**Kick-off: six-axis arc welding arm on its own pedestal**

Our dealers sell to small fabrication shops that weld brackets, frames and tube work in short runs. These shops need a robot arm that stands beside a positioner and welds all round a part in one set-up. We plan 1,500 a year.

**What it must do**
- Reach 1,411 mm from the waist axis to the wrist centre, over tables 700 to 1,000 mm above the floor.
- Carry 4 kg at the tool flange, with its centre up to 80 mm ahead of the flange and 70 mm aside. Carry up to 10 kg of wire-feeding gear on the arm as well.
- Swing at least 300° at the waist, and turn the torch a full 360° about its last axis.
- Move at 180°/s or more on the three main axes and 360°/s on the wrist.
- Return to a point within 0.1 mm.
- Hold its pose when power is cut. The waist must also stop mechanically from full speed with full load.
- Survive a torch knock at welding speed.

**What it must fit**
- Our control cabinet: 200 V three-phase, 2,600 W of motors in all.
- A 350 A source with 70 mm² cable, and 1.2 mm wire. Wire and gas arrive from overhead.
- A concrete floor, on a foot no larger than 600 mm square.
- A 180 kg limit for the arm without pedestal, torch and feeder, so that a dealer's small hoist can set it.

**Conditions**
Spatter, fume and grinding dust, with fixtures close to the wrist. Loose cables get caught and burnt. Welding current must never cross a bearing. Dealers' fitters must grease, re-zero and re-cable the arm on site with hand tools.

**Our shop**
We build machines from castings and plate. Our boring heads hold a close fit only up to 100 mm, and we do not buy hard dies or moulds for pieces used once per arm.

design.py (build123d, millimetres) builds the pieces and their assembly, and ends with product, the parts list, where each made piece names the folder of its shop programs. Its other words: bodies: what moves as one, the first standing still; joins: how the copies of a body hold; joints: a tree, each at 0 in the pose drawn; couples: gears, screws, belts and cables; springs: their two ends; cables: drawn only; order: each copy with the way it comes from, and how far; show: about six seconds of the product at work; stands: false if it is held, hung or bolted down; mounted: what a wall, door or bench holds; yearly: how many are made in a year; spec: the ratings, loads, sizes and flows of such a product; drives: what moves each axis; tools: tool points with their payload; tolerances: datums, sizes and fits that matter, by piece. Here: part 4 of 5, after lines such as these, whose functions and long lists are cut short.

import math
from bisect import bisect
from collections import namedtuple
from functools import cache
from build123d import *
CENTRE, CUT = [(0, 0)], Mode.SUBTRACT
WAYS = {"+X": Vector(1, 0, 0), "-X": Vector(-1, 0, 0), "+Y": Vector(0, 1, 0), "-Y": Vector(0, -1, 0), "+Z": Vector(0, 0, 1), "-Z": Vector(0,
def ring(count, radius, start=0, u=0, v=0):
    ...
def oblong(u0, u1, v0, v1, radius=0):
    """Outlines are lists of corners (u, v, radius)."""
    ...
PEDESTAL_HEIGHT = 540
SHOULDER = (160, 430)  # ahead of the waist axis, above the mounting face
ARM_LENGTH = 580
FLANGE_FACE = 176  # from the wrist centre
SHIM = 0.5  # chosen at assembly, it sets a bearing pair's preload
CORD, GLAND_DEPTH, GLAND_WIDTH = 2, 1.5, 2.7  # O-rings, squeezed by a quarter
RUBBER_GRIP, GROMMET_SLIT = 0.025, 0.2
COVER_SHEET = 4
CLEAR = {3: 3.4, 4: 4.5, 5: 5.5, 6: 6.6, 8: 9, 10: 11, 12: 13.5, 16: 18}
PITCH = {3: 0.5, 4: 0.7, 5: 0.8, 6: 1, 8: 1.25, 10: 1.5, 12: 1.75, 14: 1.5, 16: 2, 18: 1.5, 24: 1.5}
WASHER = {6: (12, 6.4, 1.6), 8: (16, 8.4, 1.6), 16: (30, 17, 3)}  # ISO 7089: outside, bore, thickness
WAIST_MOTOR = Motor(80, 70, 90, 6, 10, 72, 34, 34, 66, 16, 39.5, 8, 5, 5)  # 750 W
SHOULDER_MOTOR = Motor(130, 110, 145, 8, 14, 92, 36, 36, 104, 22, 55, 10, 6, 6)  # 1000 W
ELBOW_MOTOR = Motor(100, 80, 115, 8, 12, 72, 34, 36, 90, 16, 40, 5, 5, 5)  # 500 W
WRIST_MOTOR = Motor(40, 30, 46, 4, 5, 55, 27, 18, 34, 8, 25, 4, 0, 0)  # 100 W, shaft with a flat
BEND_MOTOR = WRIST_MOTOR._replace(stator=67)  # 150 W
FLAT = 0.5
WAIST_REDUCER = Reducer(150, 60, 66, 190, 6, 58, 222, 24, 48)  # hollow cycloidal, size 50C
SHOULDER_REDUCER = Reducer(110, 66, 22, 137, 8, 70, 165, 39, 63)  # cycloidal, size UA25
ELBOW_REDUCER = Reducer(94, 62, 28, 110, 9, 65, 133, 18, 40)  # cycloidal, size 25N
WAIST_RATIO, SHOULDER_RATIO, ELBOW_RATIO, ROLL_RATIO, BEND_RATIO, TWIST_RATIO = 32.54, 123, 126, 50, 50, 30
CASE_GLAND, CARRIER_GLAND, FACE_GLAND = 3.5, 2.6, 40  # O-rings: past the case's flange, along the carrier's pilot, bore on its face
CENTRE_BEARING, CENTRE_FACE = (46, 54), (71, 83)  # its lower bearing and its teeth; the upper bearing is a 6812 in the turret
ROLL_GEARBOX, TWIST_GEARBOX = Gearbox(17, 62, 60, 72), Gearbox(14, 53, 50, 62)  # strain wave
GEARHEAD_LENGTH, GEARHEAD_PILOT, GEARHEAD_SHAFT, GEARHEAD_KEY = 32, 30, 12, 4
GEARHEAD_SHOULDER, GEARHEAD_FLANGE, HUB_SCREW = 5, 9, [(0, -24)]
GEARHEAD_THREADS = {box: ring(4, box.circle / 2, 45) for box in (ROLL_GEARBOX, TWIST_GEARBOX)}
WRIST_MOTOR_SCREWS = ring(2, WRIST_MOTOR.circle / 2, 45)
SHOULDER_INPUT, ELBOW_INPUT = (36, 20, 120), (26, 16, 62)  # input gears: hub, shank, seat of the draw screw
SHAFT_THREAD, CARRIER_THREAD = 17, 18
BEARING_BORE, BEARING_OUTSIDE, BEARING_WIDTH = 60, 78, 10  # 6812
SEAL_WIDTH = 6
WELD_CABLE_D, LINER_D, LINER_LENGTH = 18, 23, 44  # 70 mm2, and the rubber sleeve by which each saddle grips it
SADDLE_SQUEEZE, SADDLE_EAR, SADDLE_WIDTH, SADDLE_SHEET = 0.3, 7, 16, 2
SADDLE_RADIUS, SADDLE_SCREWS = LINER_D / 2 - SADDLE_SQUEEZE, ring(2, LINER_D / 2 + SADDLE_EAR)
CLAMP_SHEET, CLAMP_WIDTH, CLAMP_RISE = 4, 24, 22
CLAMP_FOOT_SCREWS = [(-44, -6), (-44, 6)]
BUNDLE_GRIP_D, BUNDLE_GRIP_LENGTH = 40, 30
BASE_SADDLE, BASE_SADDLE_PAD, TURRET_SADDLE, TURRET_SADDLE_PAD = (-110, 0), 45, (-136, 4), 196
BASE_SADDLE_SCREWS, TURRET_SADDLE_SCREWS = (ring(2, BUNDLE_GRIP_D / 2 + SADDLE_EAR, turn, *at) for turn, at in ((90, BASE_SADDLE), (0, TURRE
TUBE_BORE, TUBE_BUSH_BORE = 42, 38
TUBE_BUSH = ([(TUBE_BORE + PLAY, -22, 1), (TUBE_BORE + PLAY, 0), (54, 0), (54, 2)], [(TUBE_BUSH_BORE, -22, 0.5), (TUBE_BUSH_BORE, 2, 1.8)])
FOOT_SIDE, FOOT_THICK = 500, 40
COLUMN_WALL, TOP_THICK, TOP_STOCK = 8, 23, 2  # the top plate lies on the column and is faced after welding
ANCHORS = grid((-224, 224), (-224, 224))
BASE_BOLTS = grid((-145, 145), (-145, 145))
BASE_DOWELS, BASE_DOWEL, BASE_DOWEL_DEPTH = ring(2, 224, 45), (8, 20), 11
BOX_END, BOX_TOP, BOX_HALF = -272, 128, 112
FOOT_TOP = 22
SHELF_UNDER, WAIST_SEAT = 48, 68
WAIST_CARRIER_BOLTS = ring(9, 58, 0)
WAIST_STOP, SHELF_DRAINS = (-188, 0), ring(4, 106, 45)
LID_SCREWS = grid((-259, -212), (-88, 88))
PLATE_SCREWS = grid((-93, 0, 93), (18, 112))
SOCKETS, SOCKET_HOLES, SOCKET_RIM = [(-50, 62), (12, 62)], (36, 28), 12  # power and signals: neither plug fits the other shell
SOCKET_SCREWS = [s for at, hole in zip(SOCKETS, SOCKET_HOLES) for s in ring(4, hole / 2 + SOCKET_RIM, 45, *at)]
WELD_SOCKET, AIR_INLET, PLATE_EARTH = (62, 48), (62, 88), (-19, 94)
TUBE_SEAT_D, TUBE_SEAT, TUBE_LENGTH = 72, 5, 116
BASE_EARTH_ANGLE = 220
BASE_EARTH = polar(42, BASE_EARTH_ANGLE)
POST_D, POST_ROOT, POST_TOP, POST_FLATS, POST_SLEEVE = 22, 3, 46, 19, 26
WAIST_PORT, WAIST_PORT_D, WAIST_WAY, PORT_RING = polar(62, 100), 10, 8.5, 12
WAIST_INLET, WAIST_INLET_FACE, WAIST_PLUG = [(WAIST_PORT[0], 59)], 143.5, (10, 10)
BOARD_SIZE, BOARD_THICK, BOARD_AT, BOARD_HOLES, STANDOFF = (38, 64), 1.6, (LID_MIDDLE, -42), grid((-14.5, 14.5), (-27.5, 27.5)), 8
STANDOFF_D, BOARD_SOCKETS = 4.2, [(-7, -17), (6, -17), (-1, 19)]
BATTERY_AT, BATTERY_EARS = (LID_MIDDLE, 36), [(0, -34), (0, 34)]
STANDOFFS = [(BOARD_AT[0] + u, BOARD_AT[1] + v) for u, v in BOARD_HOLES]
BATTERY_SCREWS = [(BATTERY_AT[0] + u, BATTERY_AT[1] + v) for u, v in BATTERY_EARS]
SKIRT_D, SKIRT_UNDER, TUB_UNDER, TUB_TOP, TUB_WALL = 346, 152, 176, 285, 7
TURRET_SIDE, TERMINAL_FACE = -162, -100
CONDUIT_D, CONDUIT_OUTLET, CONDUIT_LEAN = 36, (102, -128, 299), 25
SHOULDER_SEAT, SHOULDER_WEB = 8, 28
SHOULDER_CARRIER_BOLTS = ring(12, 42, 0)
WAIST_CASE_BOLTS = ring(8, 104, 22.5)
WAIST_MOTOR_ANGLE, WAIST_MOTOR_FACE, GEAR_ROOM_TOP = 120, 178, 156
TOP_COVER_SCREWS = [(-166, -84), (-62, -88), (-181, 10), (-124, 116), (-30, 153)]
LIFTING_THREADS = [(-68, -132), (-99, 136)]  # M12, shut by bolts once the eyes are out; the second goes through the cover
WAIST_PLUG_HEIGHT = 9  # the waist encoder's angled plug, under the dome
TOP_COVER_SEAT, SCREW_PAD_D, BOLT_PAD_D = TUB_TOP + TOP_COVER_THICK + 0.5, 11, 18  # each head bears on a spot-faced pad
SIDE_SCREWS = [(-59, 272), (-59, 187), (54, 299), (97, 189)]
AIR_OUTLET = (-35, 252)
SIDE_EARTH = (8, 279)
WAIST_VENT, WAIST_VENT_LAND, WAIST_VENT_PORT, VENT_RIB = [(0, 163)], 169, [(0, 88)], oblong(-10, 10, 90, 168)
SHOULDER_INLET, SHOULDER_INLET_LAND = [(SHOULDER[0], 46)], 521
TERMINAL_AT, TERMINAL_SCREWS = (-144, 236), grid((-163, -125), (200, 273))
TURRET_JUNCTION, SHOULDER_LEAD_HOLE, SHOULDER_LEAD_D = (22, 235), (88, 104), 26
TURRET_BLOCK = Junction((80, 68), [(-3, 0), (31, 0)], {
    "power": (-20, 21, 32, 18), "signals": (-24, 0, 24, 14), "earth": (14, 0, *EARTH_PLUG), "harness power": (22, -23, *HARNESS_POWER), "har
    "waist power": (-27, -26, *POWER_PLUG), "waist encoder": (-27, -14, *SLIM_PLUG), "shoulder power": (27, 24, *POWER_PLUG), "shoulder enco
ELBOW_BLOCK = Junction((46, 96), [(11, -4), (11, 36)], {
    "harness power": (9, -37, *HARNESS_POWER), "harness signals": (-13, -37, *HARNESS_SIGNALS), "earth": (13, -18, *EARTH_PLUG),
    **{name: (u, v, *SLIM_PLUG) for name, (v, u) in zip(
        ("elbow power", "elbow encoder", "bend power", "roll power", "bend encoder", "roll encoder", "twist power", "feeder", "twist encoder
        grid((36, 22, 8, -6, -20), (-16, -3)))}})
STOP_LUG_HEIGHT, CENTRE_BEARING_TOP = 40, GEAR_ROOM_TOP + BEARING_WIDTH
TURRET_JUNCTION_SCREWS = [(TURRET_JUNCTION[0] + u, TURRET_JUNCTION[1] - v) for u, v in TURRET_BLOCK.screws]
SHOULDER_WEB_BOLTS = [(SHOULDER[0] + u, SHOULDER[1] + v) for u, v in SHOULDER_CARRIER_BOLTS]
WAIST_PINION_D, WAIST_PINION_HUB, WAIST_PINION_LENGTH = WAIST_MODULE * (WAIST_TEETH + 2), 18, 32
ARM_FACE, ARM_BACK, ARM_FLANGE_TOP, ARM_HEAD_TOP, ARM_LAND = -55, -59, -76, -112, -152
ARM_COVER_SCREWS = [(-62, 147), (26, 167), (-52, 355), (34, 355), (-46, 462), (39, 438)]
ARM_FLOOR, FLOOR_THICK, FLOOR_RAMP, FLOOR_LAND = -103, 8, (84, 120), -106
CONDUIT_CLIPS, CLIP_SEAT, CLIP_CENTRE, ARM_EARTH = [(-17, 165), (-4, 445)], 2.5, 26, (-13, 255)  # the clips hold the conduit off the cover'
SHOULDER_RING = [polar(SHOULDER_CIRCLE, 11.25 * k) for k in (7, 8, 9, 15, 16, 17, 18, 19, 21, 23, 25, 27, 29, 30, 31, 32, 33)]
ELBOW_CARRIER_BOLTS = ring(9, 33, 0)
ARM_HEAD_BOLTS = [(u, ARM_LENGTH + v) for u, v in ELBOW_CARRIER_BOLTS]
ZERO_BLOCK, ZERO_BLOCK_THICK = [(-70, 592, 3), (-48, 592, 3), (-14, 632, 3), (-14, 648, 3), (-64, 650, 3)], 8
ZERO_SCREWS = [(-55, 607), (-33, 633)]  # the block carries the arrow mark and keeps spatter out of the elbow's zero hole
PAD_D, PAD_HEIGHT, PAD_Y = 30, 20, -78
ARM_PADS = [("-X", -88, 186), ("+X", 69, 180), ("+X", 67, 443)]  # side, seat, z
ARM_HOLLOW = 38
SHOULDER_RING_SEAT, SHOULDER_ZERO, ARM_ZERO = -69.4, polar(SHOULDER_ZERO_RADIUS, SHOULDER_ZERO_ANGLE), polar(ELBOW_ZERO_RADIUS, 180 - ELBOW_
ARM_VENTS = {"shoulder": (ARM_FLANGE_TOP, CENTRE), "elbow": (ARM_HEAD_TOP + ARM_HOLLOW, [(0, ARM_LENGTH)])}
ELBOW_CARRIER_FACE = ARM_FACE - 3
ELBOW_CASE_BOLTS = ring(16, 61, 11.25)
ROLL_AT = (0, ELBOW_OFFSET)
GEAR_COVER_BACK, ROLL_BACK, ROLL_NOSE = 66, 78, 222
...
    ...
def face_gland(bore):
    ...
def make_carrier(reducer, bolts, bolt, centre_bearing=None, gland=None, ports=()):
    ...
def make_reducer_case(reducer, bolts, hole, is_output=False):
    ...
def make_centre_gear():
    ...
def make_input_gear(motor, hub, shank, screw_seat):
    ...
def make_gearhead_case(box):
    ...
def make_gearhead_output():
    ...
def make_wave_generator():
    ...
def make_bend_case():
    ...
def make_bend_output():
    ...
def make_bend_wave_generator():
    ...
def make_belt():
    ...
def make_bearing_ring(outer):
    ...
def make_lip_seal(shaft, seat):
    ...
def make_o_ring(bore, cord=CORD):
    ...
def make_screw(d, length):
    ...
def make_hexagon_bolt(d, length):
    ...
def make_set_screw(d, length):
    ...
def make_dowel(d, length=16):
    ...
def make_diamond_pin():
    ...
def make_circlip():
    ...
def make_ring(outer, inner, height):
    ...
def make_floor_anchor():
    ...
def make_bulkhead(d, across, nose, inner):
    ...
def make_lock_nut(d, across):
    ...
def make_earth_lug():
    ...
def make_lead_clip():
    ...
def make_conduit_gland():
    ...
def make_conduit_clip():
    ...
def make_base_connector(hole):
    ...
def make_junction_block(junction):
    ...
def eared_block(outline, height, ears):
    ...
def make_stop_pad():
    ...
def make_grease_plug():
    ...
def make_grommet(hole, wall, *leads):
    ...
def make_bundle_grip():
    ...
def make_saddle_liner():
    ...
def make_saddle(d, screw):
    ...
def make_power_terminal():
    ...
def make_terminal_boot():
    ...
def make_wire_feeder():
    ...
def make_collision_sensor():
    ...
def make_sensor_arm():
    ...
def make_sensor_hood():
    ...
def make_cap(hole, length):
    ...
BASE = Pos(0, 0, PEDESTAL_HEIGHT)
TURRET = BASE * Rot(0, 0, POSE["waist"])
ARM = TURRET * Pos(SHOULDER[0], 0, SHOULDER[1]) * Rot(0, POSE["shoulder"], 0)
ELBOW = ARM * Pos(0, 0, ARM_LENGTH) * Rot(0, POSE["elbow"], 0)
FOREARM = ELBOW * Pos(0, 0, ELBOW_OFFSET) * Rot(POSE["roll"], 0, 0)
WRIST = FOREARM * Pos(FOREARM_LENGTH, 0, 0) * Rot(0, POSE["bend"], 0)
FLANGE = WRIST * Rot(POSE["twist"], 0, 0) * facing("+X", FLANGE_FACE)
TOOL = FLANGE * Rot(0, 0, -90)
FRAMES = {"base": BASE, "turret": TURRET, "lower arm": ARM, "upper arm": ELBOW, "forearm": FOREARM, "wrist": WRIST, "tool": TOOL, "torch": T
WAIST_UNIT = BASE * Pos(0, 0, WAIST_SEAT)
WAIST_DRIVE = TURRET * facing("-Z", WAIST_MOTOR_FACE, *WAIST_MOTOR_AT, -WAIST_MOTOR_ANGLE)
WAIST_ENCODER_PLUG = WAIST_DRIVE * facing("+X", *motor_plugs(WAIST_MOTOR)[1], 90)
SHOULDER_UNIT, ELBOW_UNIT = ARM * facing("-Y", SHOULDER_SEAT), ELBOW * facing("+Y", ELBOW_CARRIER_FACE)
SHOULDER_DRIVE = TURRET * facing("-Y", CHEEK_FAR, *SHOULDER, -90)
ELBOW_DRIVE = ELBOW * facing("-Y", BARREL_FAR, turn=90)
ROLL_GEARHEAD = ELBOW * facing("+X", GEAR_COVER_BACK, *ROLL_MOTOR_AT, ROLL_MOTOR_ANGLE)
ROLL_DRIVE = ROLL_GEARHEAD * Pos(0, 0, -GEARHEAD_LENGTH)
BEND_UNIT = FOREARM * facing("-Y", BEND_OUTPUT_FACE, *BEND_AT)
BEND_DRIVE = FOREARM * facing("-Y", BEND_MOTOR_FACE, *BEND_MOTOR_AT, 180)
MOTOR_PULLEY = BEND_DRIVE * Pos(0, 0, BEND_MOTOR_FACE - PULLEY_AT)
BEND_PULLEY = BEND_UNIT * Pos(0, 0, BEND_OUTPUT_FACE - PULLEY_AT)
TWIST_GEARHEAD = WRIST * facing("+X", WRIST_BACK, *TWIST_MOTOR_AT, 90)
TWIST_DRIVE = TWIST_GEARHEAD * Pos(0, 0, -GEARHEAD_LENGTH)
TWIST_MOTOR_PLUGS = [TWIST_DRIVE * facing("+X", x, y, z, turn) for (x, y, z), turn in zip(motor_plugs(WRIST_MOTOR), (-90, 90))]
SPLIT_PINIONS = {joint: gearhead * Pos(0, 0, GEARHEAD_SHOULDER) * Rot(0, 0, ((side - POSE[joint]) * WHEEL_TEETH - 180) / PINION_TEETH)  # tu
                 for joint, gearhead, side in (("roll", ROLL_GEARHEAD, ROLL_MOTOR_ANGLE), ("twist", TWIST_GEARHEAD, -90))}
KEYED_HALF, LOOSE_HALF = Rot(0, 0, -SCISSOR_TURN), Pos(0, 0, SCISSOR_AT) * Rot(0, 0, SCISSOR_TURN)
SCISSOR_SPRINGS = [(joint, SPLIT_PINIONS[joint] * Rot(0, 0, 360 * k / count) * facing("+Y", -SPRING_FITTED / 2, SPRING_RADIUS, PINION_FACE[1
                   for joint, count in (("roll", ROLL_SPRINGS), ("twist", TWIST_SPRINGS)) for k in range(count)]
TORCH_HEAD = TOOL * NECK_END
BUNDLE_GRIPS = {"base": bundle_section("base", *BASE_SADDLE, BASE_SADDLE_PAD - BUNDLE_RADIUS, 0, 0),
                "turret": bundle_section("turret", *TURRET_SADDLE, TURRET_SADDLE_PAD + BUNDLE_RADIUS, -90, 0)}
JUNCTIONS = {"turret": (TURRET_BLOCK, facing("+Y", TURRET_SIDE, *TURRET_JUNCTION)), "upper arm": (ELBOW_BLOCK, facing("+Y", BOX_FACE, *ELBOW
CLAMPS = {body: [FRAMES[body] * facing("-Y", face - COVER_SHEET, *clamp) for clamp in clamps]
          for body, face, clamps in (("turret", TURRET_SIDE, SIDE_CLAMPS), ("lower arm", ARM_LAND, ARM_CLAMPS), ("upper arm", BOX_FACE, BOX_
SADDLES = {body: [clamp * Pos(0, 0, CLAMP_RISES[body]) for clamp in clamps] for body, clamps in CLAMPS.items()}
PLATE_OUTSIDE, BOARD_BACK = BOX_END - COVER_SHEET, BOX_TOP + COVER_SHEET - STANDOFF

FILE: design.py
EARTHS = {"plate": ("base", facing("+X", BOX_END, *PLATE_EARTH, 180)), "turret": ("turret", facing("+Y", TURRET_SIDE, *SIDE_EARTH)),
          "upper arm": ("upper arm", facing("+Y", BOX_FACE, *BOX_EARTH)), "base": ("base", facing("-Z", SHELF_UNDER, *BASE_EARTH, -BASE_EARTH_ANGLE)),
          "lower arm": ("lower arm", facing("-Y", FLOOR_LAND, *ARM_EARTH, -90))}
# bore, cord, places
O_RINGS = {
    "Tube O-ring": (TUBE_SEAT_D - 2 * CORD, CORD, [WAIST_UNIT * Pos(0, 0, -GLAND_DEPTH / 2)]),
    "Port O-ring": (PORT_RING, CORD, [WAIST_UNIT * Pos(*WAIST_PORT, -GLAND_DEPTH / 2)]),
    "Waist O-ring": (WAIST_REDUCER.case - 2 * GLAND_DEPTH, CORD, [WAIST_UNIT * Pos(0, 0, WAIST_REDUCER.flange_to + CASE_GLAND)]),
    "Shoulder O-ring": (SHOULDER_REDUCER.case - 2 * GLAND_DEPTH, CORD, [SHOULDER_UNIT * Pos(0, 0, SHOULDER_REDUCER.flange_to + CASE_GLAND)]),
    "Pilot O-ring": (ELBOW_REDUCER.case - 2 * GLAND_DEPTH, CORD, [SHOULDER_UNIT * Pos(0, 0, CARRIER_GLAND), ELBOW_UNIT * Pos(0, 0, ELBOW_REDUCER.flange_to + CASE_GLAND)]),
    "Elbow O-ring": (FACE_GLAND, CORD, [ELBOW_UNIT * Pos(0, 0, GLAND_DEPTH / 2)]),
    "Neck O-ring": (NECK_GLAND[0] - 0.1, NECK_CORD, [TOOL * Pos(0, 0, sum(NECK_GLAND[1:]) / 2)]),
}


def places(frame, way, at, spots):
    return [frame * facing(way, at, *s) for s in spots]


def motor_screws(drive, motor):
    return places(drive, "-Z", -motor.flange, ring(4, motor.circle / 2, 45) if motor.key else WRIST_MOTOR_SCREWS)


# Screws are set with thread locker, which also seals those that enter a grease room; the drives' screws are class 12.9,
# on hardened washers where they bear on aluminium. The reducers pass their torque by friction: 2900 N m at the shoulder, 1200 at the elbow.
# Motor and gearhead flanges, the gear cover, the wrist cap and the lids are bedded in liquid gasket.
# what they hold: body, thread, length, where their heads bear
SCREWS = {
    "base": ("base", 16, 50, places(BASE, "+Z", FOOT_TOP + 3, BASE_BOLTS)),
    "waist carrier": ("base", 10, 35, places(BASE, "-Z", SHELF_UNDER, WAIST_CARRIER_BOLTS)),
    "connector plate": ("base", 5, 12, places(BASE, "-X", PLATE_OUTSIDE, PLATE_SCREWS)),
    "connectors": ("base", 4, 8, places(BASE, "-X", PLATE_OUTSIDE - COVER_SHEET, SOCKET_SCREWS)),
    "battery lid": ("base", 5, 12, places(BASE, "+Z", BOX_TOP + COVER_SHEET, LID_SCREWS)),
    "battery": ("base", 4, 8, places(BASE, "-Z", BOX_TOP - COVER_SHEET, BATTERY_SCREWS)),
    "board": ("base", 3, 8, places(BASE, "-Z", BOARD_BACK - BOARD_THICK, STANDOFFS)),
    "waist case": ("turret", 8, 40, places(TURRET, "-Z", WAIST_SEAT + WAIST_REDUCER.flange_from, WAIST_CASE_BOLTS)),
    "waist pinion": ("waist rotor", 5, 16, places(WAIST_DRIVE, "+Z", WAIST_MOTOR.shoulder + WAIST_PINION_LENGTH + 3, CENTRE)),
    "waist motor": ("turret", 6, 20, motor_screws(WAIST_DRIVE, WAIST_MOTOR)),
    "turret cover": ("turret", 5, 12, places(TURRET, "+Z", TOP_COVER_SEAT, TOP_COVER_SCREWS)),
    "side cover": ("turret", 5, 12, places(TURRET, "-Y", TURRET_SIDE - COVER_SHEET, SIDE_SCREWS)),
    "turret junction": ("turret", 4, 8, places(TURRET, "+Y", TURRET_SIDE + COVER_SHEET, TURRET_JUNCTION_SCREWS)),
    "terminal": ("turret", 5, 12, places(TURRET, "-Y", TERMINAL_FACE - COVER_SHEET, TERMINAL_SCREWS)),
    "shoulder carrier": ("turret", 10, 35, places(TURRET, "+Y", SHOULDER_WEB, SHOULDER_WEB_BOLTS)),
    "shoulder motor": ("turret", 8, 30, motor_screws(SHOULDER_DRIVE, SHOULDER_MOTOR)),
    "shoulder input": ("shoulder rotor", 6, 80, places(SHOULDER_DRIVE, "+Z", SHOULDER_INPUT[2], CENTRE)),
    "shoulder ring": ("lower arm", 6, 30, places(ARM, "-Y", SHOULDER_RING_SEAT - WASHER[6][2], SHOULDER_RING)),
    "arm cover": ("lower arm", 5, 12, places(ARM, "-Y", ARM_LAND - COVER_SHEET, ARM_COVER_SCREWS)),
    "conduit clips": ("lower arm", 5, 12, places(ARM, "-Y", FLOOR_LAND - CLIP_SEAT, CONDUIT_CLIPS)),
    "zero block": ("lower arm", 6, 20, places(ARM, "-Y", ARM_HEAD_TOP - ZERO_BLOCK_THICK, ZERO_SCREWS)),
    "elbow carrier": ("lower arm", 8, 30, places(ARM, "-Y", ARM_HEAD_TOP + ARM_HOLLOW - WASHER[8][2], ARM_HEAD_BOLTS)),
    "elbow case": ("upper arm", 5, 35, places(ELBOW, "-Y", ELBOW_CARRIER_FACE + ELBOW_REDUCER.flange_from, ELBOW_CASE_BOLTS)),
    "elbow motor": ("upper arm", 8, 25, motor_screws(ELBOW_DRIVE, ELBOW_MOTOR)),
    "elbow input": ("elbow rotor", 5, 35, places(ELBOW_DRIVE, "+Z", ELBOW_INPUT[2], CENTRE)),
    "gear cover": ("upper arm", 4, 20, places(ELBOW, "-X", GEAR_COVER_BACK, GEAR_COVER_SCREWS)),

    "roll gearhead": ("upper arm", 4, 16, places(ROLL_GEARHEAD, "+Z", 7.5, GEARHEAD_THREADS[ROLL_GEARBOX])),
    "roll motor": ("upper arm", 4, 12, motor_screws(ROLL_DRIVE, WRIST_MOTOR)),
    "roll pinion": ("roll pinion", 5, 16, places(ROLL_GEARHEAD, "+Z", GEARHEAD_SHOULDER + PINION_WEB + 3, CENTRE)),
    "box cover": ("upper arm", 5, 12, places(ELBOW, "-Y", BOX_FACE - COVER_SHEET, BOX_SCREWS)),
    "elbow junction": ("upper arm", 4, 8, places(ELBOW, "+Y", BOX_FACE + COVER_SHEET, ELBOW_JUNCTION_SCREWS)),
    "feeder bracket": ("upper arm", 6, 16, places(ELBOW, "+Z", FEEDER_PAD + 2 * BRACKET_SHEET, FEEDER_PAD_SCREWS)),
    "feeder": ("upper arm", 6, 12, places(ELBOW, "-Y", BRACKET_WALL_AT - BRACKET_SHEET, FEEDER_SCREWS)),
    "roll wheel": ("forearm", 4, 20, places(FOREARM, "-X", 86, ROLL_WHEEL_SCREWS)),
    "forearm root": ("forearm", 6, 25, places(FOREARM, "-X", ROLL_FLANGE, ROOT_SCREWS)),
    "bend case": ("forearm", 4, 25, places(FOREARM, "-Y", BEND_FLANGE_SEAT - BEND_FLANGE_THICK, BEND_SEAT_SCREWS)),
    "bend motor": ("forearm", 4, 10, motor_screws(BEND_DRIVE, BEND_MOTOR)),
    "motor plate": ("forearm", 4, 12, places(FOREARM, "-Y", BEND_MOTOR_FACE - MOTOR_PLATE_THICK, MOTOR_PLATE_SCREWS)),
    "lead clips": ("forearm", 4, 8, places(FOREARM, "-Y", BEND_MOTOR_FACE - CLIP_SHEET, LEAD_CLIPS)),
    "belt cover": ("forearm", 4, 35, places(FOREARM, "-Y", BELT_SCREW_SEAT, BELT_COVER_SCREWS)),
    "belt lid": ("forearm", 3, 8, places(FOREARM, "-Y", BELT_LID_SEAT - BELT_LID_THICK, BELT_LID_SCREWS)),
    "bend output": ("wrist", 4, 16, places(WRIST, "+Y", BEND_OUTPUT_FACE + 8, BEND_OUTPUT_SCREWS)),
    "twist gearhead": ("wrist", 4, 16, places(TWIST_GEARHEAD, "+Z", 8, GEARHEAD_THREADS[TWIST_GEARBOX])),
    "twist motor": ("wrist", 4, 12, motor_screws(TWIST_DRIVE, WRIST_MOTOR)),
    "twist pinion": ("twist pinion", 5, 16, places(TWIST_GEARHEAD, "+Z", GEARHEAD_SHOULDER + PINION_WEB + 3, CENTRE)),
    "wrist cap": ("wrist", 4, 25, places(WRIST, "+X", WRIST_FRONT - 5, WRIST_CAP_SCREWS)),
    "motor cover": ("wrist", 4, 16, places(WRIST, "-X", WRIST_BACK - MOTOR_COVER_EAR, MOTOR_COVER_SCREWS)),
    "sensor": ("tool", 5, 20, places(FLANGE, "+Z", BUSH_TOP + SENSOR_WASHER[2], TOOL_SCREWS)),
    "holder clamp": ("torch", 5, 16, places(TOOL, "-Y", SENSOR_CLAMP_SEAT, SENSOR_CLAMP)),
    "neck clamp": ("torch", 5, 16, places(TOOL, "-Y", NECK_CLAMP_SEAT, [NECK_CLAMP])),
    "base saddle": ("base", 5, 12, places(BASE, "-Z", BASE_SADDLE_PAD - SADDLE_SHEET, BASE_SADDLE_SCREWS)),
    "turret saddle": ("turret", 5, 12, places(TURRET, "+Z", TURRET_SADDLE_PAD + SADDLE_SHEET, TURRET_SADDLE_SCREWS)),
    **{f"{name} earth": (body, 4, 6, [FRAMES[body] * lug * Pos(0, 0, 2)]) for name, (body, lug) in EARTHS.items()},
    **{f"{body} brackets": (body, 4, 8, [p for c in clamps for p in places(c, "+Z", CLAMP_SHEET, CLAMP_FOOT_SCREWS)]) for body, clamps in CLAMPS.items()},
    **{f"{body} saddles": (body, 4, 6, [p for s in saddles for p in places(s, "+Z", SADDLE_SHEET, SADDLE_SCREWS)]) for body, saddles in SADDLES.items()},
}


def screws(d, length):
    return [place * make_screw(d, length) for _, *size, heads in SCREWS.values() if size == [d, length] for place in heads]


if __name__ == "__main__":
    wrist_drives, gearheads = (ROLL_DRIVE, TWIST_DRIVE), (ROLL_GEARHEAD, TWIST_GEARHEAD)
    bearings = [ELBOW * facing("+X", x, *ROLL_AT) for x in ROLL_BEARINGS] + [WRIST * facing("+X", x) for x in (WRIST_FLOOR - BEARING_WIDTH, WRIST_JOINT)]
    bearings.append(TURRET * Pos(0, 0, GEAR_ROOM_TOP))
    pinions = [pinion * KEYED_HALF for pinion in SPLIT_PINIONS.values()]
    dowels = [*places(ELBOW, "+X", ROLL_BACK - COVER_DOWEL_PROUD, GEAR_COVER_DOWELS), *places(FOREARM, "+X", ROOT_FACE - 9, ROOT_DOWEL), *places(TOOL, "+Z", HOLDER_END - NECK_DOWEL_DEPTH, NECK_DOWEL)]
    washers = [WAIST_DRIVE * Pos(0, 0, WAIST_MOTOR.shoulder + WAIST_PINION_LENGTH), *(g * Pos(0, 0, GEARHEAD_SHOULDER + PINION_WEB) for g in gearheads)]
    hub_screws = [gearhead * facing("+X", WRIST_MOTOR.shaft / 2 - FLAT + 5, *HUB_SCREW[0]) for gearhead in gearheads]
    tool_dowels = places(FLANGE, "+Z", -FLANGE_CUTS["dowel holes"].depth, TOOL_DOWELS)
    saddles = sum(SADDLES.values(), [])
    plugs = [*places(ELBOW, "+Z", GREASE_LAND, GREASE_PLUGS), *places(ELBOW, "-X", ELBOW_INLET_LAND, ELBOW_INLET),
             *places(TURRET, "+Y", WAIST_VENT_LAND, WAIST_VENT),
             *places(TURRET, "+Z", SHOULDER_INLET_LAND, SHOULDER_INLET), *(place for vent in ARM_VENTS.values() for place in places(ARM, "-Y", *vent))]

    def copies(piece, where):
        return [place * piece for place in where]

    def o_rings(name):
        bore, cord, where = O_RINGS[name]
        return copies(make_o_ring(bore, cord), where)

    assembly = Compound(children=[
        Pos(0, 0, 0) * make_foot_plate(),  # Foot plate-1
        Pos(0, 0, FOOT_THICK) * make_column(),  # Column-1
        Pos(0, 0, PEDESTAL_HEIGHT - TOP_THICK) * make_top_plate(),  # Top plate-1
        *copies(make_floor_anchor(), places(Pos(), "+Z", FOOT_THICK, ANCHORS)),  # Floor anchor
        *copies(make_dowel(*BASE_DOWEL), places(BASE, "+Z", -BASE_DOWEL_DEPTH, BASE_DOWELS)),  # Base dowel
        BASE * make_base(),  # Base-1
        *copies(make_ring(*WASHER[16]), places(BASE, "+Z", FOOT_TOP, BASE_BOLTS)),  # Base washer
        BASE * make_connector_plate(),  # Connector plate-1
        BASE * facing("-X", PLATE_OUTSIDE, *SOCKETS[0]) * make_base_connector(SOCKET_HOLES[0]),  # Base connector-1
        BASE * facing("-X", PLATE_OUTSIDE, *SOCKETS[1]) * make_base_connector(SOCKET_HOLES[1]),  # Signal connector-1
        BASE * facing("-X", PLATE_OUTSIDE, *WELD_SOCKET) * make_bulkhead(20, 27, 30, 16),  # Welding socket-1
        *copies(make_bulkhead(10, 14, 12, 12), [BASE * facing("-X", PLATE_OUTSIDE, *AIR_INLET), TURRET * facing("-Y", TURRET_SIDE - COVER_SHEET, *AIR_OUTLET)]),  # Air coupling
        BASE * facing("+X", BOX_END, *WELD_SOCKET) * make_lock_nut(20, 30),  # Socket nut-1
        *copies(make_lock_nut(10, 16), [BASE * facing("+X", BOX_END, *AIR_INLET), TURRET * facing("+Y", TURRET_SIDE, *AIR_OUTLET)]),  # Coupling nut
        *copies(make_earth_lug(), [FRAMES[body] * lug for body, lug in EARTHS.values()]),  # Earth lug
        BASE * make_battery_lid(),  # Battery lid-1
        *copies(make_ring(STANDOFF_D, 3, STANDOFF), places(BASE, "-Z", BOX_TOP + COVER_SHEET, STANDOFFS)),  # Standoff
        BASE * facing("-Z", BOARD_BACK, *BOARD_AT) * make_battery_board(),  # Battery board-1
        BASE * facing("-Z", BOX_TOP, *BATTERY_AT) * eared_block(oblong(-16, 16, -27, 27, 6), 30, BATTERY_EARS),  # Battery pack-1
        BASE * facing("+Z", BOX_TOP, *WAIST_STOP) * make_waist_stop(),  # Waist stop-1
        BASE * facing("+Z", BOX_TOP + POST_ROOT, *WAIST_STOP) * make_ring(POST_SLEEVE, POST_D * (1 - RUBBER_GRIP), POST_TOP - POST_ROOT),  # Stop sleeve-1
        WAIST_UNIT * Pos(0, 0, -TUBE_SEAT) * make_cable_tube(),  # Cable tube-1
        *copies(turned(TUBE_BUSH), [WAIST_UNIT * facing("-Z", -TUBE_SEAT), WAIST_UNIT * facing("+Z", TUBE_LENGTH - TUBE_SEAT)]),  # Tube bush
        *o_rings("Tube O-ring"),  # Tube O-ring
        *o_rings("Port O-ring"),  # Port O-ring
        *o_rings("Waist O-ring"),  # Waist O-ring
        *o_rings("Shoulder O-ring"),  # Shoulder O-ring
        *o_rings("Pilot O-ring"),  # Pilot O-ring
        *o_rings("Elbow O-ring"),  # Elbow O-ring
        *o_rings("Neck O-ring"),  # Neck O-ring
        WAIST_UNIT * make_carrier(WAIST_REDUCER, WAIST_CARRIER_BOLTS, 10, CENTRE_BEARING, ports=[WAIST_PORT]),  # Waist reducer carrier-1
        TURRET * Pos(0, 0, WAIST_SEAT) * make_reducer_case(WAIST_REDUCER, WAIST_CASE_BOLTS, CLEAR[8]),  # Waist reducer case-1
        TURRET * facing("+Z", WAIST_SEAT, turn=WAIST_MOTOR_ANGLE) * make_centre_gear(),  # Centre gear-1
        TURRET * make_turret(),  # Turret-1
        TURRET * facing("-Z", CENTRE_BEARING_TOP + SEAL_WIDTH + 1) * make_lip_seal(48, 62),  # Waist seal-1
        WAIST_DRIVE * make_stator(WAIST_MOTOR),  # Waist stator-1
        WAIST_DRIVE * make_rotor(WAIST_MOTOR),  # Waist rotor-1
        WAIST_DRIVE * make_brake(WAIST_MOTOR),  # Waist brake-1
        WAIST_DRIVE * make_encoder(WAIST_MOTOR),  # Waist encoder-1
        WAIST_ENCODER_PLUG * make_angle_plug(encoder_socket(WAIST_MOTOR), WAIST_PLUG_HEIGHT),  # Encoder plug-1
        WAIST_DRIVE * Pos(0, 0, WAIST_MOTOR.shoulder) * make_waist_pinion(),  # Waist pinion-1
        *copies(make_shaft_washer(), washers),  # Shaft washer
        TURRET * make_turret_cover(),  # Turret cover-1
        *copies(make_hexagon_bolt(12, 20), [TURRET * Pos(*s, seat) for s, seat in zip(LIFTING_THREADS, (TUB_TOP, TOP_COVER_SEAT))]),  # Lifting bolt
        TURRET * facing("+Z", TUB_TOP, *SHOULDER_LEAD_HOLE) * make_grommet(SHOULDER_LEAD_D, 9, (0, 0, 17)),  # Turret grommet-1
        *copies(make_conduit_gland(), [TURRET * leaning(CONDUIT_OUTLET, CONDUIT_LEAN).location, ELBOW * leaning(CONDUIT_INLET, INLET_LEAN + 180).offset(0.5).location]),  # Conduit gland
        TURRET * make_side_cover(),  # Side cover-1
        TURRET * make_power_terminal(),  # Power terminal-1
        TURRET * make_terminal_boot(),  # Terminal boot-1
        TURRET * JUNCTIONS["turret"][1] * make_junction_block(TURRET_BLOCK),  # Junction block-1
        ELBOW * JUNCTIONS["upper arm"][1] * make_junction_block(ELBOW_BLOCK),  # Elbow junction block-1
        CLAMPS["turret"][0] * make_turret_bracket(),  # Turret bracket-1
        *copies(make_clamp_bracket(), CLAMPS["lower arm"] + CLAMPS["upper arm"]),  # Clamp bracket
        *copies(make_saddle(LINER_D, 4), saddles),  # Saddle
        *copies(make_saddle_liner(), [saddle * facing("+Y", 0, 0, SADDLE_RADIUS) for saddle in saddles]),  # Saddle liner
        *copies(make_saddle(BUNDLE_GRIP_D, 5), [BASE * facing("-Z", BASE_SADDLE_PAD, *BASE_SADDLE, 90), TURRET * facing("+Z", TURRET_SADDLE_PAD, *TURRET_SADDLE)]),  # Bundle saddle
        *copies(make_bundle_grip(), [FRAMES[body] * grip for body, grip in BUNDLE_GRIPS.items()]),  # Bundle grip
        TURRET * facing("-Y", SHOULDER_SEAT, *SHOULDER) * make_carrier(SHOULDER_REDUCER, SHOULDER_CARRIER_BOLTS, 10, gland=pilot_gland(SHOULDER_REDUCER.carrier, CARRIER_GLAND)),  # Shoulder reducer carrier-1
        SHOULDER_UNIT * make_reducer_case(SHOULDER_REDUCER, SHOULDER_RING, 6, is_output=True),  # Shoulder reducer case-1
        SHOULDER_DRIVE * make_input_gear(SHOULDER_MOTOR, *SHOULDER_INPUT),  # Shoulder input gear-1
        SHOULDER_DRIVE * make_stator(SHOULDER_MOTOR),  # Shoulder stator-1
        SHOULDER_DRIVE * make_rotor(SHOULDER_MOTOR),  # Shoulder rotor-1
        SHOULDER_DRIVE * make_brake(SHOULDER_MOTOR),  # Shoulder brake-1
        SHOULDER_DRIVE * make_encoder(SHOULDER_MOTOR),  # Shoulder encoder-1
        ARM * make_lower_arm(),  # Lower arm-1
        *copies(make_ring(*WASHER[6]), places(ARM, "-Y", SHOULDER_RING_SEAT, SHOULDER_RING)),  # Shoulder washer
        *copies(make_ring(*WASHER[8]), places(ARM, "-Y", ARM_HEAD_TOP + ARM_HOLLOW, ARM_HEAD_BOLTS)),  # Elbow washer
        *copies(make_conduit_clip(), places(ARM, "-Y", FLOOR_LAND, CONDUIT_CLIPS)),  # Conduit clip
        ARM * make_arm_cover(),  # Arm cover-1
        ARM * make_zero_block(),  # Zero block-1
        *copies(make_stop_pad(), [ARM * facing(way, at, PAD_Y, z) for way, at, z in ARM_PADS]),  # Stop pad
        ELBOW * facing("-X", BOX_PAD_SEAT, *BOX_PAD) * make_stop_pad(),  # Box stop pad-1
        ARM * facing("+Y", ELBOW_CARRIER_FACE, 0, ARM_LENGTH) * make_carrier(ELBOW_REDUCER, ELBOW_CARRIER_BOLTS, 8, gland=face_gland(FACE_GLAND)),  # Elbow reducer carrier-1
        ELBOW_UNIT * make_reducer_case(ELBOW_REDUCER, ELBOW_CASE_BOLTS, CLEAR[5]),  # Elbow reducer case-1
        ELBOW_DRIVE * make_input_gear(ELBOW_MOTOR, *ELBOW_INPUT),  # Elbow input gear-1
        ELBOW_DRIVE * make_stator(ELBOW_MOTOR),  # Elbow stator-1
        ELBOW_DRIVE * make_rotor(ELBOW_MOTOR),  # Elbow rotor-1
        ELBOW_DRIVE * make_brake(ELBOW_MOTOR),  # Elbow brake-1
        ELBOW_DRIVE * make_encoder(ELBOW_MOTOR),  # Elbow encoder-1
        ELBOW * make_elbow_housing(),  # Elbow housing-1
        ELBOW * make_box_cover(),  # Box cover-1
        *copies(make_grommet(LEAD_OUTLET_D, 9, (0, 0, 14)), places(ELBOW, "+Y", NECK_FAR, LEAD_OUTLETS)),  # Elbow grommet
        ELBOW * make_gear_cover(),  # Gear cover-1
        *copies(make_dowel(4), dowels),  # Dowel
        *copies(make_grease_plug(), plugs),  # Grease plug
        BASE * facing("+Y", WAIST_INLET_FACE, *WAIST_INLET[0]) * make_set_screw(*WAIST_PLUG),  # Waist plug-1
        *copies(make_bearing_ring(outer=True), bearings),  # Bearing outer ring
        *copies(make_bearing_ring(outer=False), bearings),  # Bearing inner ring
        ELBOW * facing("-X", ROLL_NOSE, *ROLL_AT) * make_lip_seal(65, BEARING_OUTSIDE),  # Roll front seal-1
        ELBOW * facing("+X", GEAR_COVER_BACK + 1, *ROLL_AT) * make_lip_seal(70, 82),  # Roll rear seal-1
        FOREARM * facing("+X", 0) * make_roll_shaft(),  # Roll shaft-1
        FOREARM * facing("-X", ROLL_BEARINGS[0]) * make_ring(66, BEARING_BORE + 0.1, SHIM),  # Roll shim-1
        FOREARM * facing("+X", 0) * make_roll_wheel(),  # Roll wheel-1
        FOREARM * facing("+X", ROOT_FACE - GUIDE_LENGTH) * make_cable_guide(),  # Cable guide-1
        ROLL_GEARHEAD * make_gearhead_case(ROLL_GEARBOX),  # Roll gearhead case-1
        pinions[0] * Pos(0, 0, -GEARHEAD_SHOULDER) * make_gearhead_output(),  # Roll flexspline-1
        ROLL_GEARHEAD * make_wave_generator(),  # Roll wave generator-1
        *copies(make_set_screw(3, 5), hub_screws),  # Hub set screw
        *copies(make_wrist_pinion(), pinions),  # Wrist pinion
        *copies(make_scissor_gear(), [pinion * LOOSE_HALF for pinion in SPLIT_PINIONS.values()]),  # Scissor gear
        *copies(make_scissor_spring(), [place for _, place in SCISSOR_SPRINGS]),  # Scissor spring
        *copies(make_dowel(*KEEPER), [pinion * Pos(*KEEPER_AT[0], PINION_FACE[1] - KEEPER_HOLE[1]) for pinion in pinions]),  # Keeper pin
        *copies(make_circlip(), [pinion * Pos(0, 0, CIRCLIP_AT) for pinion in pinions]),  # Circlip
        *copies(make_stator(WRIST_MOTOR), wrist_drives),  # Wrist stator
        *copies(make_rotor(WRIST_MOTOR), wrist_drives),  # Wrist rotor
        *copies(make_brake(WRIST_MOTOR), wrist_drives),  # Wrist brake
        *copies(make_encoder(WRIST_MOTOR), wrist_drives),  # Wrist encoder
        *copies(make_angle_plug(SMALL_SOCKET, PLUG_HEIGHT), TWIST_MOTOR_PLUGS),  # Angle plug
        BEND_DRIVE * make_stator(BEND_MOTOR),  # Bend stator-1
        BEND_DRIVE * make_rotor(BEND_MOTOR),  # Bend rotor-1
        BEND_DRIVE * make_brake(BEND_MOTOR),  # Bend brake-1
        BEND_DRIVE * make_encoder(BEND_MOTOR),  # Bend encoder-1
        ELBOW * Pos(0, 0, FEEDER_PAD) * make_conduit_stay(),  # Conduit stay-1
        ELBOW * Pos(0, 0, FEEDER_PAD + BRACKET_SHEET) * make_feeder_bracket(),  # Feeder bracket-1
        ELBOW * make_wire_feeder(),  # Wire feeder-1
        FOREARM * make_forearm(),  # Forearm-1
        FOREARM * make_belt_cover(),  # Belt cover-1
        FOREARM * make_belt_lid(),  # Belt lid-1
        FOREARM * facing("-Y", COVER_PLUG_LAND, *BEND_AT) * make_cap(COVER_PLUG_D, BELT_COVER_WALL),  # Cover plug-1
        FOREARM * make_motor_plate(),  # Motor plate-1
        FOREARM * facing("-Y", LEAD_BAY_FLOOR, *LEAD_ENTRY) * make_grommet(LEAD_ENTRY_D, ENTRY_GROMMET, *WRIST_LEADS.values()),  # Forearm grommet-1
        MOTOR_PULLEY * make_motor_pulley(),  # Motor pulley-1
        BEND_PULLEY * make_bend_pulley(),  # Bend pulley-1
        MOTOR_PULLEY * Pos(0, 0, PULLEY_LENGTH) * make_motor_pulley_rim(),  # Motor pulley rim-1
        BEND_PULLEY * Pos(0, 0, PULLEY_LENGTH) * make_bend_pulley_rim(),  # Bend pulley rim-1
        *copies(make_lead_clip(), places(FOREARM, "-Y", BEND_MOTOR_FACE, LEAD_CLIPS)),  # Lead clip
        *copies(make_set_screw(4, 8), [wheel * facing("+X", d / 2 - FLAT + 8, 0, PULLEY_HUB / 2)
                                       for wheel, d in ((MOTOR_PULLEY, WRIST_MOTOR.shaft), (BEND_PULLEY, BEND_SHAFT))]),  # Pulley set screw
        FOREARM * make_belt(),  # Belt-1
        BEND_UNIT * make_bend_case(),  # Bend reducer case-1
        BEND_UNIT * make_bend_wave_generator(),  # Bend wave generator-1
        WRIST * facing("-Y", BEND_OUTPUT_FACE) * make_bend_output(),  # Bend reducer output-1

        WRIST * make_wrist_body(),  # Wrist body-1
        WRIST * make_wrist_cap(),  # Wrist cap-1
        WRIST * make_motor_cover(),  # Motor cover-1
        WRIST * facing("+Z", GROMMET_SEAT, *TWIST_LEAD_HOLE) * make_grommet(TWIST_LEAD_D, 5, (0, 0, TWIST_LEADS)),  # Wrist grommet-1
        WRIST * facing("-Y", BEND_OUTPUT_FACE) * make_lead_sleeve(),  # Lead sleeve-1
        *copies(make_set_screw(6, 6), places(WRIST, "+X", WRIST_FRONT, TWIST_PLUGS) + places(WRIST, "-Y", TWIST_VENT_FACE, TWIST_VENT)),  # Wrist plug
        WRIST * facing("+X", WRIST_JOINT + BEARING_WIDTH) * make_ring(BEARING_OUTSIDE - 0.2, 72, SHIM),  # Flange shim-1
        WRIST * facing("-X", WRIST_FRONT) * make_lip_seal(BEARING_BORE, 72),  # Flange seal-1
        TWIST_GEARHEAD * make_gearhead_case(TWIST_GEARBOX),  # Twist gearhead case-1
        pinions[1] * Pos(0, 0, -GEARHEAD_SHOULDER) * make_gearhead_output(),  # Twist flexspline-1
        TWIST_GEARHEAD * make_wave_generator(),  # Twist wave generator-1
        FLANGE * Pos(0, 0, -FLANGE_FACE) * make_hollow_flange(),  # Hollow flange-1
        tool_dowels[0] * make_dowel(*TOOL_DOWEL),  # Insulating dowel-1
        tool_dowels[1] * make_diamond_pin(),  # Insulating diamond pin-1
        FLANGE * make_insulating_case(),  # Insulating case-1
        TOOL * make_collision_sensor(),  # Collision sensor-1
        TOOL * make_sensor_arm(),  # Sensor arm-1
        *copies(make_insulating_bush(), places(FLANGE, "-Z", BUSH_TOP, TOOL_SCREWS)),  # Insulating bush
        *copies(make_ring(*SENSOR_WASHER), places(FLANGE, "+Z", BUSH_TOP, TOOL_SCREWS)),  # Sensor washer
        TOOL * make_torch_holder(),  # Torch holder-1
        TOOL * make_holder_sleeve(),  # Holder sleeve-1
        TOOL * facing("-X", HOLDER_PIN_FLOOR, *HOLDER_PIN_AT[0]) * make_dowel(*HOLDER_PIN),  # Holder pin-1
        TOOL * facing("-Z", HOLDER_START) * make_bulkhead(CABLE_THREAD, 19, CABLE_NUT, CABLE_THREAD),  # Torch cable end-1
        TOOL * make_sensor_hood(),  # Sensor hood-1
        TOOL * facing("-Y", HOOD_BOSS_END, *NECK_CLAMP) * make_cap(NECK_CLAMP_SINK, CAP_LENGTH),  # Insulating cap-1
        TOOL * make_neck_plug(),  # Neck plug-1
        TOOL * make_torch_neck(),  # Torch neck-1
        TOOL * neck_tube(*NECK_SLEEVE),  # Neck sleeve-1
        TOOL * make_neck_jacket(),  # Neck jacket-1
        TOOL * turned(NECK_BOOT),  # Neck boot-1
        TORCH_HEAD * make_nozzle_seat(),  # Nozzle seat-1
        TORCH_HEAD * make_tip_body(),  # Tip body-1
        TORCH_HEAD * make_nozzle_insulator(),  # Nozzle insulator-1
        TORCH_HEAD * turned(CONTACT_TIP),  # Contact tip-1
        TORCH_HEAD * make_nozzle(),  # Nozzle-1
        *screws(3, 8),  # Screw M3x8
        *screws(4, 6),  # Screw M4x6
        *screws(4, 8),  # Screw M4x8
        *screws(4, 10),  # Screw M4x10
        *screws(4, 12),  # Screw M4x12
        *screws(4, 16),  # Screw M4x16
        *screws(4, 20),  # Screw M4x20
        *screws(4, 25),  # Screw M4x25
        *screws(4, 35),  # Screw M4x35
        *screws(5, 12),  # Screw M5x12
        *screws(5, 16),  # Screw M5x16
        *screws(5, 20),  # Screw M5x20
        *screws(5, 35),  # Screw M5x35
        *screws(6, 12),  # Screw M6x12
        *screws(6, 16),  # Screw M6x16
        *screws(6, 20),  # Screw M6x20
        *screws(6, 25),  # Screw M6x25
        *screws(6, 30),  # Screw M6x30
        *screws(6, 80),  # Screw M6x80
        *screws(8, 25),  # Screw M8x25
        *screws(8, 30),  # Screw M8x30
        *screws(8, 40),  # Screw M8x40
        *screws(10, 35),  # Screw M10x35
        *screws(16, 50),  # Screw M16x50
    ])


# ================================================================ Product
def point(frame, *at):
    return [round(v, 3) for v in (frame * Pos(*at)).position]


def toward(frame, way):
    step = WAYS[way] if isinstance(way, str) else Vector(way).normalized()
    return [round(v, 7) for v in (frame * Pos(step)).position - frame.position]


def one(*pieces):
    return [f"{piece}-1" for piece in pieces]


def some(piece, *numbers):
    return [f"{piece}-{n}" for n in numbers]


def screw_names(held):
    _, d, length, heads = SCREWS[held]
    before = sum(len(s[3]) for s in list(SCREWS.values())[:list(SCREWS).index(held)] if s[1:3] == (d, length))
    return [f"Screw M{d}x{length}-{before + k + 1}" for k in range(len(heads))]


def motor_names(size, number=1, parts=("stator", "brake", "encoder")):
    return [f"{size} {part}-{number}" for part in parts]


def threads(way, at, spots, d, depth, male=False, pitch=None):
    return [{"male": male, "d": d, "pitch": pitch or PITCH[d], "from": list(spot(way, at, *s)), "to": list(spot(way, at, *s) - WAYS[way] * depth)} for s in spots]


def bought(name, finish, grams, material="steel", tapped=()):
    return {"bought": name, "finish": finish, "material": material, "grams": grams, **({"threads": list(tapped)} if tapped else {})}


def motor_pieces(size, motor, rating, grams):
    name = f"AC servo motor 200 V {rating}, with shaft seal, 24 V spring brake and absolute encoder"
    end = threads("+Z", motor.reach, CENTRE, motor.end_screw, SHAFT_THREAD) if motor.key else ()
    return {f"{size} stator": bought(name, BLACK, 0.55 * grams), f"{size} rotor": bought(name, "steel", 0.22 * grams, tapped=end),
            f"{size} brake": bought(name, BLACK, 0.18 * grams), f"{size} encoder": bought(name, "black plastic", 0.05 * grams)}


def gearhead_pieces(joint, box, ratio, grams):
    name = f"strain wave gearbox, size {box.size}, 1:{ratio}, keyed output shaft"
    mounts = threads("+Z", 0, GEARHEAD_THREADS[box], 4, GEARHEAD_FLANGE) + threads("-Z", -GEARHEAD_LENGTH, WRIST_MOTOR_SCREWS, 4, GEARHEAD_FLANGE)
    return {f"{joint} gearhead case": bought(name, "aluminium", grams, tapped=mounts), f"{joint} wave generator": bought(name, "steel", 35, tapped=threads("+X", 8, HUB_SCREW, 3, 4)),
            f"{joint} flexspline": bought(name, "steel", 70, tapped=threads("+Z", GEARHEAD_SHOULDER + PINION_WEB - 0.5, CENTRE, 5, SHAFT_THREAD))}


CREAM, GREY, BLACK = "#e4e3cc paint", "#70777a paint", "#17181a paint"
MADE = {
    ("mild steel S235", GREY): ["Foot plate", "Column", "Top plate"],
    ("cast iron", CREAM): ["Base"],
    ("ductile iron", CREAM): ["Turret"],
    ("aluminium A356", CREAM): ["Turret cover", "Lower arm", "Elbow housing", "Gear cover", "Forearm", "Belt cover", "Wrist body", "Wrist cap", "Motor cover"],
    ("structural steel S355", CREAM): ["Clamp bracket", "Turret bracket", "Conduit stay"],
    ("structural steel S355", "zinc steel"): ["Feeder bracket"],
    ("structural steel S355", "blackened steel"): ["Waist stop"],
    ("mild steel S235", CREAM): ["Connector plate", "Battery lid", "Side cover", "Arm cover", "Box cover", "Belt lid", "Zero block"],
    ("mild steel S235", "zinc steel"): ["Motor plate"],
    ("steel C45", "blackened steel"): ["Cable tube", "Shaft washer"],
    ("steel C45", CREAM): ["Roll shaft"],
    ("alloy steel 42CrMo4", "steel"): ["Waist pinion", "Wrist pinion", "Scissor gear", "Roll wheel", "Hollow flange"],
    ("spring steel", "steel"): ["Scissor spring"],
    ("aluminium 6061-T6", "aluminium"): ["Motor pulley", "Bend pulley", "Motor pulley rim", "Bend pulley rim"],
    ("phenolic laminate", "black plastic"): ["Insulating case", "Insulating bush", "Holder sleeve"],
    ("PA6", "white plastic"): ["Cable guide", "Lead sleeve"],
    ("PPS-GF40", "#4a4038 plastic"): ["Nozzle insulator"],
    ("brass C360", "brass"): ["Tip body"],
    ("brass C360", "nickel"): ["Nozzle seat"],
    ("brass C360", BLACK): ["Torch holder", "Neck plug"],
    ("copper", "copper"): ["Torch neck"],
    ("stainless steel 304", "stainless steel"): ["Neck jacket"],
    ("copper", "nickel"): ["Nozzle"],
    ("FR4", "green"): ["Battery board"],
}
WAIST_NAME = "hollow cycloidal reducer RV-50C, 1:32.54, with main bearings, oil seal and centre gear"
SHOULDER_NAME = "cycloidal reducer UA25, 1:124, rated 500 Nm, case tapped to order, with main bearings, oil seal and input gear"
ELBOW_NAME = "cycloidal reducer RV-25N, 1:126, with main bearings, oil seal and input gear"
BEND_NAME = "hollow strain wave reducer SHG-17-50-2UH with crossed roller bearing"
SENSOR_NAME = "torch collision sensor 24 V with sprung seat and split clamp, trips at 40 N"
BEARING_NAME, TERMINAL_NAME = "ball bearing 6812-2RS, 60 x 78 x 10", "insulated feed-through terminal 500 A with rubber boot"
pieces = {
    **{name: {"folder": name.lower().replace(" ", "_"), "material": material, "finish": finish} for (material, finish), names in MADE.items() for name in names},
    **motor_pieces("Waist", WAIST_MOTOR, "750 W 2.4 Nm, to 5000 rpm", 3600),
    **motor_pieces("Shoulder", SHOULDER_MOTOR, "1000 W 4.8 Nm, to 5000 rpm", 7500),
    **motor_pieces("Elbow", ELBOW_MOTOR, "500 W 2.4 Nm, to 5000 rpm", 4600),
    **motor_pieces("Wrist", WRIST_MOTOR, "100 W 0.32 Nm, to 6000 rpm", 700),
    **motor_pieces("Bend", BEND_MOTOR, "150 W 0.48 Nm, to 6000 rpm", 800),
    **gearhead_pieces("Roll", ROLL_GEARBOX, ROLL_RATIO, 390),
    **gearhead_pieces("Twist", TWIST_GEARBOX, TWIST_RATIO, 190),
    "Waist reducer carrier": bought(WAIST_NAME, "steel", 7100, tapped=threads("-Z", 0, WAIST_CARRIER_BOLTS, 10, CARRIER_THREAD)),
    "Waist reducer case": bought(WAIST_NAME, "blackened steel", 6300),
    "Centre gear": bought(WAIST_NAME, "steel", 1200),
    "Shoulder reducer carrier": bought(SHOULDER_NAME, "steel", 3800, tapped=threads("-Z", 0, SHOULDER_CARRIER_BOLTS, 10, CARRIER_THREAD)),
    "Shoulder reducer case": bought(SHOULDER_NAME, CREAM, 2500, tapped=threads("+Z", SHOULDER_REDUCER.flange_to, SHOULDER_RING, 6, 24)),
    "Shoulder input gear": bought(SHOULDER_NAME, "steel", 380),
    "Elbow reducer carrier": bought(ELBOW_NAME, "steel", 2300, tapped=threads("-Z", 0, ELBOW_CARRIER_BOLTS, 8, CARRIER_THREAD)),
    "Elbow reducer case": bought(ELBOW_NAME, "blackened steel", 1500),
    "Elbow input gear": bought(ELBOW_NAME, "steel", 130),
    "Bend reducer case": bought(BEND_NAME, "steel", 520),
    "Bend reducer output": bought(BEND_NAME, "steel", 290, tapped=threads("-Z", 0, BEND_OUTPUT_SCREWS, 4, 10)),
    "Bend wave generator": bought(BEND_NAME, "steel", 190),
    "Belt": bought(f"toothed belt S4.5M, {BELT_LENGTH} long, {BELT_WIDTH} wide", "black rubber", 14, "rubber CR"),
    "Bearing outer ring": bought(BEARING_NAME, "steel", 58),
    "Bearing inner ring": bought(BEARING_NAME, "steel", 48),
    **{f"{where} seal": bought(f"radial lip seal {size} x {SEAL_WIDTH}", "black rubber", 14, "rubber NBR")
       for where, size in (("Waist", "48 x 62"), ("Roll front", "65 x 78"), ("Roll rear", "70 x 82"), ("Flange", "60 x 72"))},
    **{f"{where} grommet": bought(f"slit cable grommet for a hole of {d}", "black rubber", d / 8, "rubber CR")
       for where, d in (("Turret", SHOULDER_LEAD_D), ("Elbow", LEAD_OUTLET_D), ("Forearm", LEAD_ENTRY_D), ("Wrist", TWIST_LEAD_D))},
    **{name: {"bought": f"ORING {bore:g}x{cord}", "material": "rubber NBR"} for name, (bore, cord, _) in O_RINGS.items()},
    "Conduit gland": bought(f"push-in gland with locking ribs for corrugated conduit of {CONDUIT_D}", "#d9d8c4 plastic", 14, "rubber CR"),
    "Roll shim": bought("shim ring 60 x 66, 0.3 to 0.7 in steps of 0.02", "steel", 2),
    "Flange shim": bought("shim ring 72 x 78, 0.3 to 0.7 in steps of 0.02", "steel", 3),
    "Lead clip": bought("P-clip for two leads, 10 x 5", "black plastic", 1, "PA6"),
    "Cover plug": bought(f"blind grommet for a hole of {COVER_PLUG_D}", "black rubber", 1, "rubber CR"),
    "Earth lug": bought("earth ring terminal M4 with captive toothed washer", "brass", 2, "brass"),
    "Socket nut": {"bought": "ISO4035 M20x1"},
    "Coupling nut": {"bought": "ISO4035 M10x1"},
    "Sensor washer": bought("thick washer DIN 7349 for M5, 5.3 x 15 x 2", "zinc steel", 2.4),
    "Wrist plug": bought("taper grease plug M6 with hexagon socket", "zinc steel", 1, tapped=threads("+Z", 0, CENTRE, 6, 6, True)),
    "Torch cable end": bought("union end M18 x 1.5 of a 350 A torsion torch cable, with its gas seal and liner clamp", "brass", 50, "brass", threads("+Z", 0, CENTRE, CABLE_THREAD, CABLE_THREAD, True)),
    "Floor anchor": bought("floor anchor M16 with nut and washer", "zinc steel", 130),
    "Base washer": {"bought": "ISO7089 M16"},
    "Standoff": {"bought": f"STANDOFF M3x{STANDOFF}"},
    "Dowel": {"bought": "ISO2338 4x16"},
    "Insulating dowel": bought("insulating drive-fit dowel pin 4 x 16", "black plastic", 0.4, "PA6-GF30"),
    "Insulating diamond pin": bought("insulating drive-fit diamond locating pin 4 x 16", "black plastic", 0.3, "PA6-GF30"),
    "Hub set screw": {"bought": "ISO4026 M3x5"},
    "Pulley set screw": {"bought": "ISO4026 M4x8"},
    "Base dowel": {"bought": "ISO2338 8x20"},
    "Lifting bolt": {"bought": "ISO4017 M12x20", "finish": "zinc steel"},
    "Keeper pin": {"bought": "ISO2338 3x8"},
    "Shoulder washer": {"bought": "ISO7089 M6", "finish": "blackened steel"},  # 300 HV
    "Elbow washer": {"bought": "ISO7089 M8"},  # 300 HV
    "Circlip": {**bought("circlip DIN 471, 26 x 1.2", "blackened steel", 2, "spring steel"), "flexible": True},
    "Holder pin": bought("insulating drive-fit dowel pin 4 x 12", "black plastic", 0.3, "PA6-GF30"),
    "Angle plug": bought("low angled servo motor plug, coded for its socket", "black plastic", 3, "PBT-GF30"),
    "Encoder plug": bought("angled servo encoder plug, coded for its socket", "black plastic", 6, "PBT-GF30"),
    "Conduit clip": bought(f"ribbed holder for corrugated conduit of {CONDUIT_D}", "black plastic", 14, "PA6"),
    "Saddle liner": bought("cable protection sleeve 18 x 23 x 44", "#3a3d42 rubber", 9, "rubber CR"),
    "Grease plug": bought("screw plug M10 with collar", "zinc steel", 7, tapped=threads("+Z", 0, CENTRE, 10, 10, True)),
    "Waist plug": bought("taper grease plug M10 with hexagon socket", "zinc steel", 5, tapped=threads("+Z", 0, CENTRE, *WAIST_PLUG, True)),
    "Base connector": bought("keyed circular connector, 37 poles 23 A 250 V, flange socket and plug", "aluminium", 260, "aluminium"),
    "Signal connector": bought("keyed circular connector, 37 poles 5 A 50 V, small shell, flange socket and plug", "aluminium", 170, "aluminium"),
    "Welding socket": bought("insulated welding panel socket 500 A, M20 x 1", "black plastic", 110, "brass", threads("+Z", 0, CENTRE, 20, 16, True, 1)),
    "Air coupling": bought("self-closing bulkhead coupling M10 x 1 for 6 mm hose", "blackened steel", 18, tapped=threads("+Z", 0, CENTRE, 10, 12, True, 1)),
    "Battery pack": bought("primary battery 3.6 V, three ER14505 cells in a holder, with fuse and keyed plug", "black plastic", 70, "ABS"),
    "Junction block": bought("harness junction block with nine keyed sockets, 25 A 250 V", "black plastic", 110, "PA6"),
    "Elbow junction block": bought("harness junction block with thirteen keyed sockets, 12 A 250 V", "black plastic", 90, "PA6"),
    "Stop sleeve": bought(f"urethane buffer sleeve {POST_D} x {POST_SLEEVE}, {POST_TOP - POST_ROOT} long", "#d98a2b plastic", 8, "TPE"),
    **{name: bought("urethane stop buffer 30 x 20 on a steel stud M8", finish, 25, tapped=threads("+Z", 0, CENTRE, 8, 12, True))
       for name, finish in (("Stop pad", "#d98a2b plastic"), ("Box stop pad", "black plastic"))},
    "Saddle": bought("two-hole cable saddle 22", "zinc steel", 14),
    "Bundle saddle": bought(f"two-hole cable saddle {BUNDLE_GRIP_D}", "zinc steel", 30),
    "Bundle grip": bought(f"slit four-way cable insert {BUNDLE_GRIP_D} x {BUNDLE_GRIP_LENGTH}", "#3a3d42 rubber", 30, "rubber CR"),
    "Tube bush": bought(f"flanged nylon bush {TUBE_BUSH_BORE} x {TUBE_BORE} x 24", "white plastic", 9, "PA6"),
    "Power terminal": bought(TERMINAL_NAME, CREAM, 220),
    "Terminal boot": bought(TERMINAL_NAME, "black rubber", 120, "rubber CR"),
    "Wire feeder": bought("four-roll wire feeder 42 V 80 W with gas valve, insulated, for wire of 0.8 to 1.6 mm", BLACK, 2900, "aluminium", threads("-Y", BRACKET_WALL_AT, FEEDER_SCREWS, 6, 12)),
    "Collision sensor": bought(SENSOR_NAME, BLACK, 550, "aluminium"),
    "Sensor arm": bought(SENSOR_NAME, BLACK, 100, "aluminium", threads("-Y", SENSOR_SLIT / 2, SENSOR_CLAMP, 5, SENSOR_JAW - SENSOR_SLIT / 2)),
    "Sensor hood": bought("rubber hood for a torch collision sensor", "black rubber", 90, "rubber CR"),
    "Insulating cap": bought(f"push-in insulating cap for a hole of {NECK_CLAMP_SINK}", "black rubber", 1, "silicone"),
    "Neck boot": bought(f"insulating boot for a torch neck of {NECK_JACKET[0]}", "black rubber", 8, "silicone"),
    "Neck sleeve": bought("silicone-glass insulating sleeving 16 x 1, to 300 C", "#8a3b2a rubber", 12, "silicone"),
    "Contact tip": bought("contact tip M6 for 1.2 mm wire", "copper", 16, "copper", threads("+Z", TIP_END, CENTRE, 6, 8, True)),
    **{f"Screw M{d}x{length}": {"bought": f"ISO4762 M{d}x{length}", "finish": "zinc steel" if (d, length) in ((16, 50), (8, 30)) else "blackened steel"} for _, d, length, _ in SCREWS.values()},
}
pieces["Motor pulley"]["set"] = pieces["Bend pulley"]["set"] = True
pieces["Torch neck"]["threads"] = [{"male": False, "d": 12, "pitch": PITCH[12], "from": point(NECK_END), "to": point(NECK_END, 0, 0, -NECK_THREAD)}]
pieces["Tip body"]["threads"] = threads("+Z", 0, CENTRE, 12, 14, True) + threads("+Z", TIP_END, CENTRE, 6, 10)
pieces["Nozzle seat"]["threads"] = threads("+Z", SEAT_END, CENTRE, NOZZLE_THREAD, SEAT_END - NOZZLE_START, True)
pieces["Nozzle"]["threads"] = threads("-Z", NOZZLE_START, CENTRE, NOZZLE_THREAD, SEAT_END + 1.5 - NOZZLE_START)

SHOULDER_WASHERS, ELBOW_WASHERS = (some(f"{joint} washer", *range(1, len(bolts) + 1)) for joint, bolts in (("Shoulder", SHOULDER_RING), ("Elbow", ARM_HEAD_BOLTS)))
bodies = {
    "base": one("Foot plate", "Base"),
    "turret": one("Turret", "Waist reducer case", "Waist seal", "Turret cover", "Side cover", "Power terminal", "Terminal boot", "Junction block", "Turret bracket", "Saddle",
                  "Turret grommet", "Shoulder reducer carrier", "Waist O-ring", "Pilot O-ring", "Conduit gland", "Encoder plug")
    + ["Air coupling-2", "Coupling nut-2", "Earth lug-2", "Saddle liner-1", "Bundle saddle-2", "Bundle grip-2", "Bearing outer ring-5"]
    + some("Grease plug", 4, 5) + some("Lifting bolt", 1, 2) + motor_names("Waist") + motor_names("Shoulder"),
    "lower arm": one("Lower arm", "Shoulder reducer case", "Arm cover", "Zero block", "Elbow reducer carrier", "Shoulder O-ring", "Elbow O-ring")
    + some("Grease plug", 6, 7) + some("Stop pad", 1, 2, 3) + some("Clamp bracket", 1, 2) + some("Saddle", 2, 3) + some("Saddle liner", 2, 3)
    + ["Earth lug-5"] + some("Conduit clip", 1, 2) + SHOULDER_WASHERS + ELBOW_WASHERS,
    "upper arm": one("Elbow housing", "Elbow reducer case", "Box cover", "Gear cover", "Roll front seal", "Roll rear seal", "Roll gearhead case", "Conduit stay", "Feeder bracket", "Wire feeder")
    + ["Elbow junction block-1", "Pilot O-ring-2", "Conduit gland-2", "Earth lug-3", "Box stop pad-1"]
    + some("Clamp bracket", 3, 4) + some("Saddle", 4, 5) + some("Saddle liner", 4, 5) + some("Dowel", 1, 2)
    + some("Grease plug", 1, 2, 3) + some("Bearing outer ring", 1, 2) + some("Elbow grommet", 1, 2, 3) + motor_names("Elbow") + motor_names("Wrist", 1),
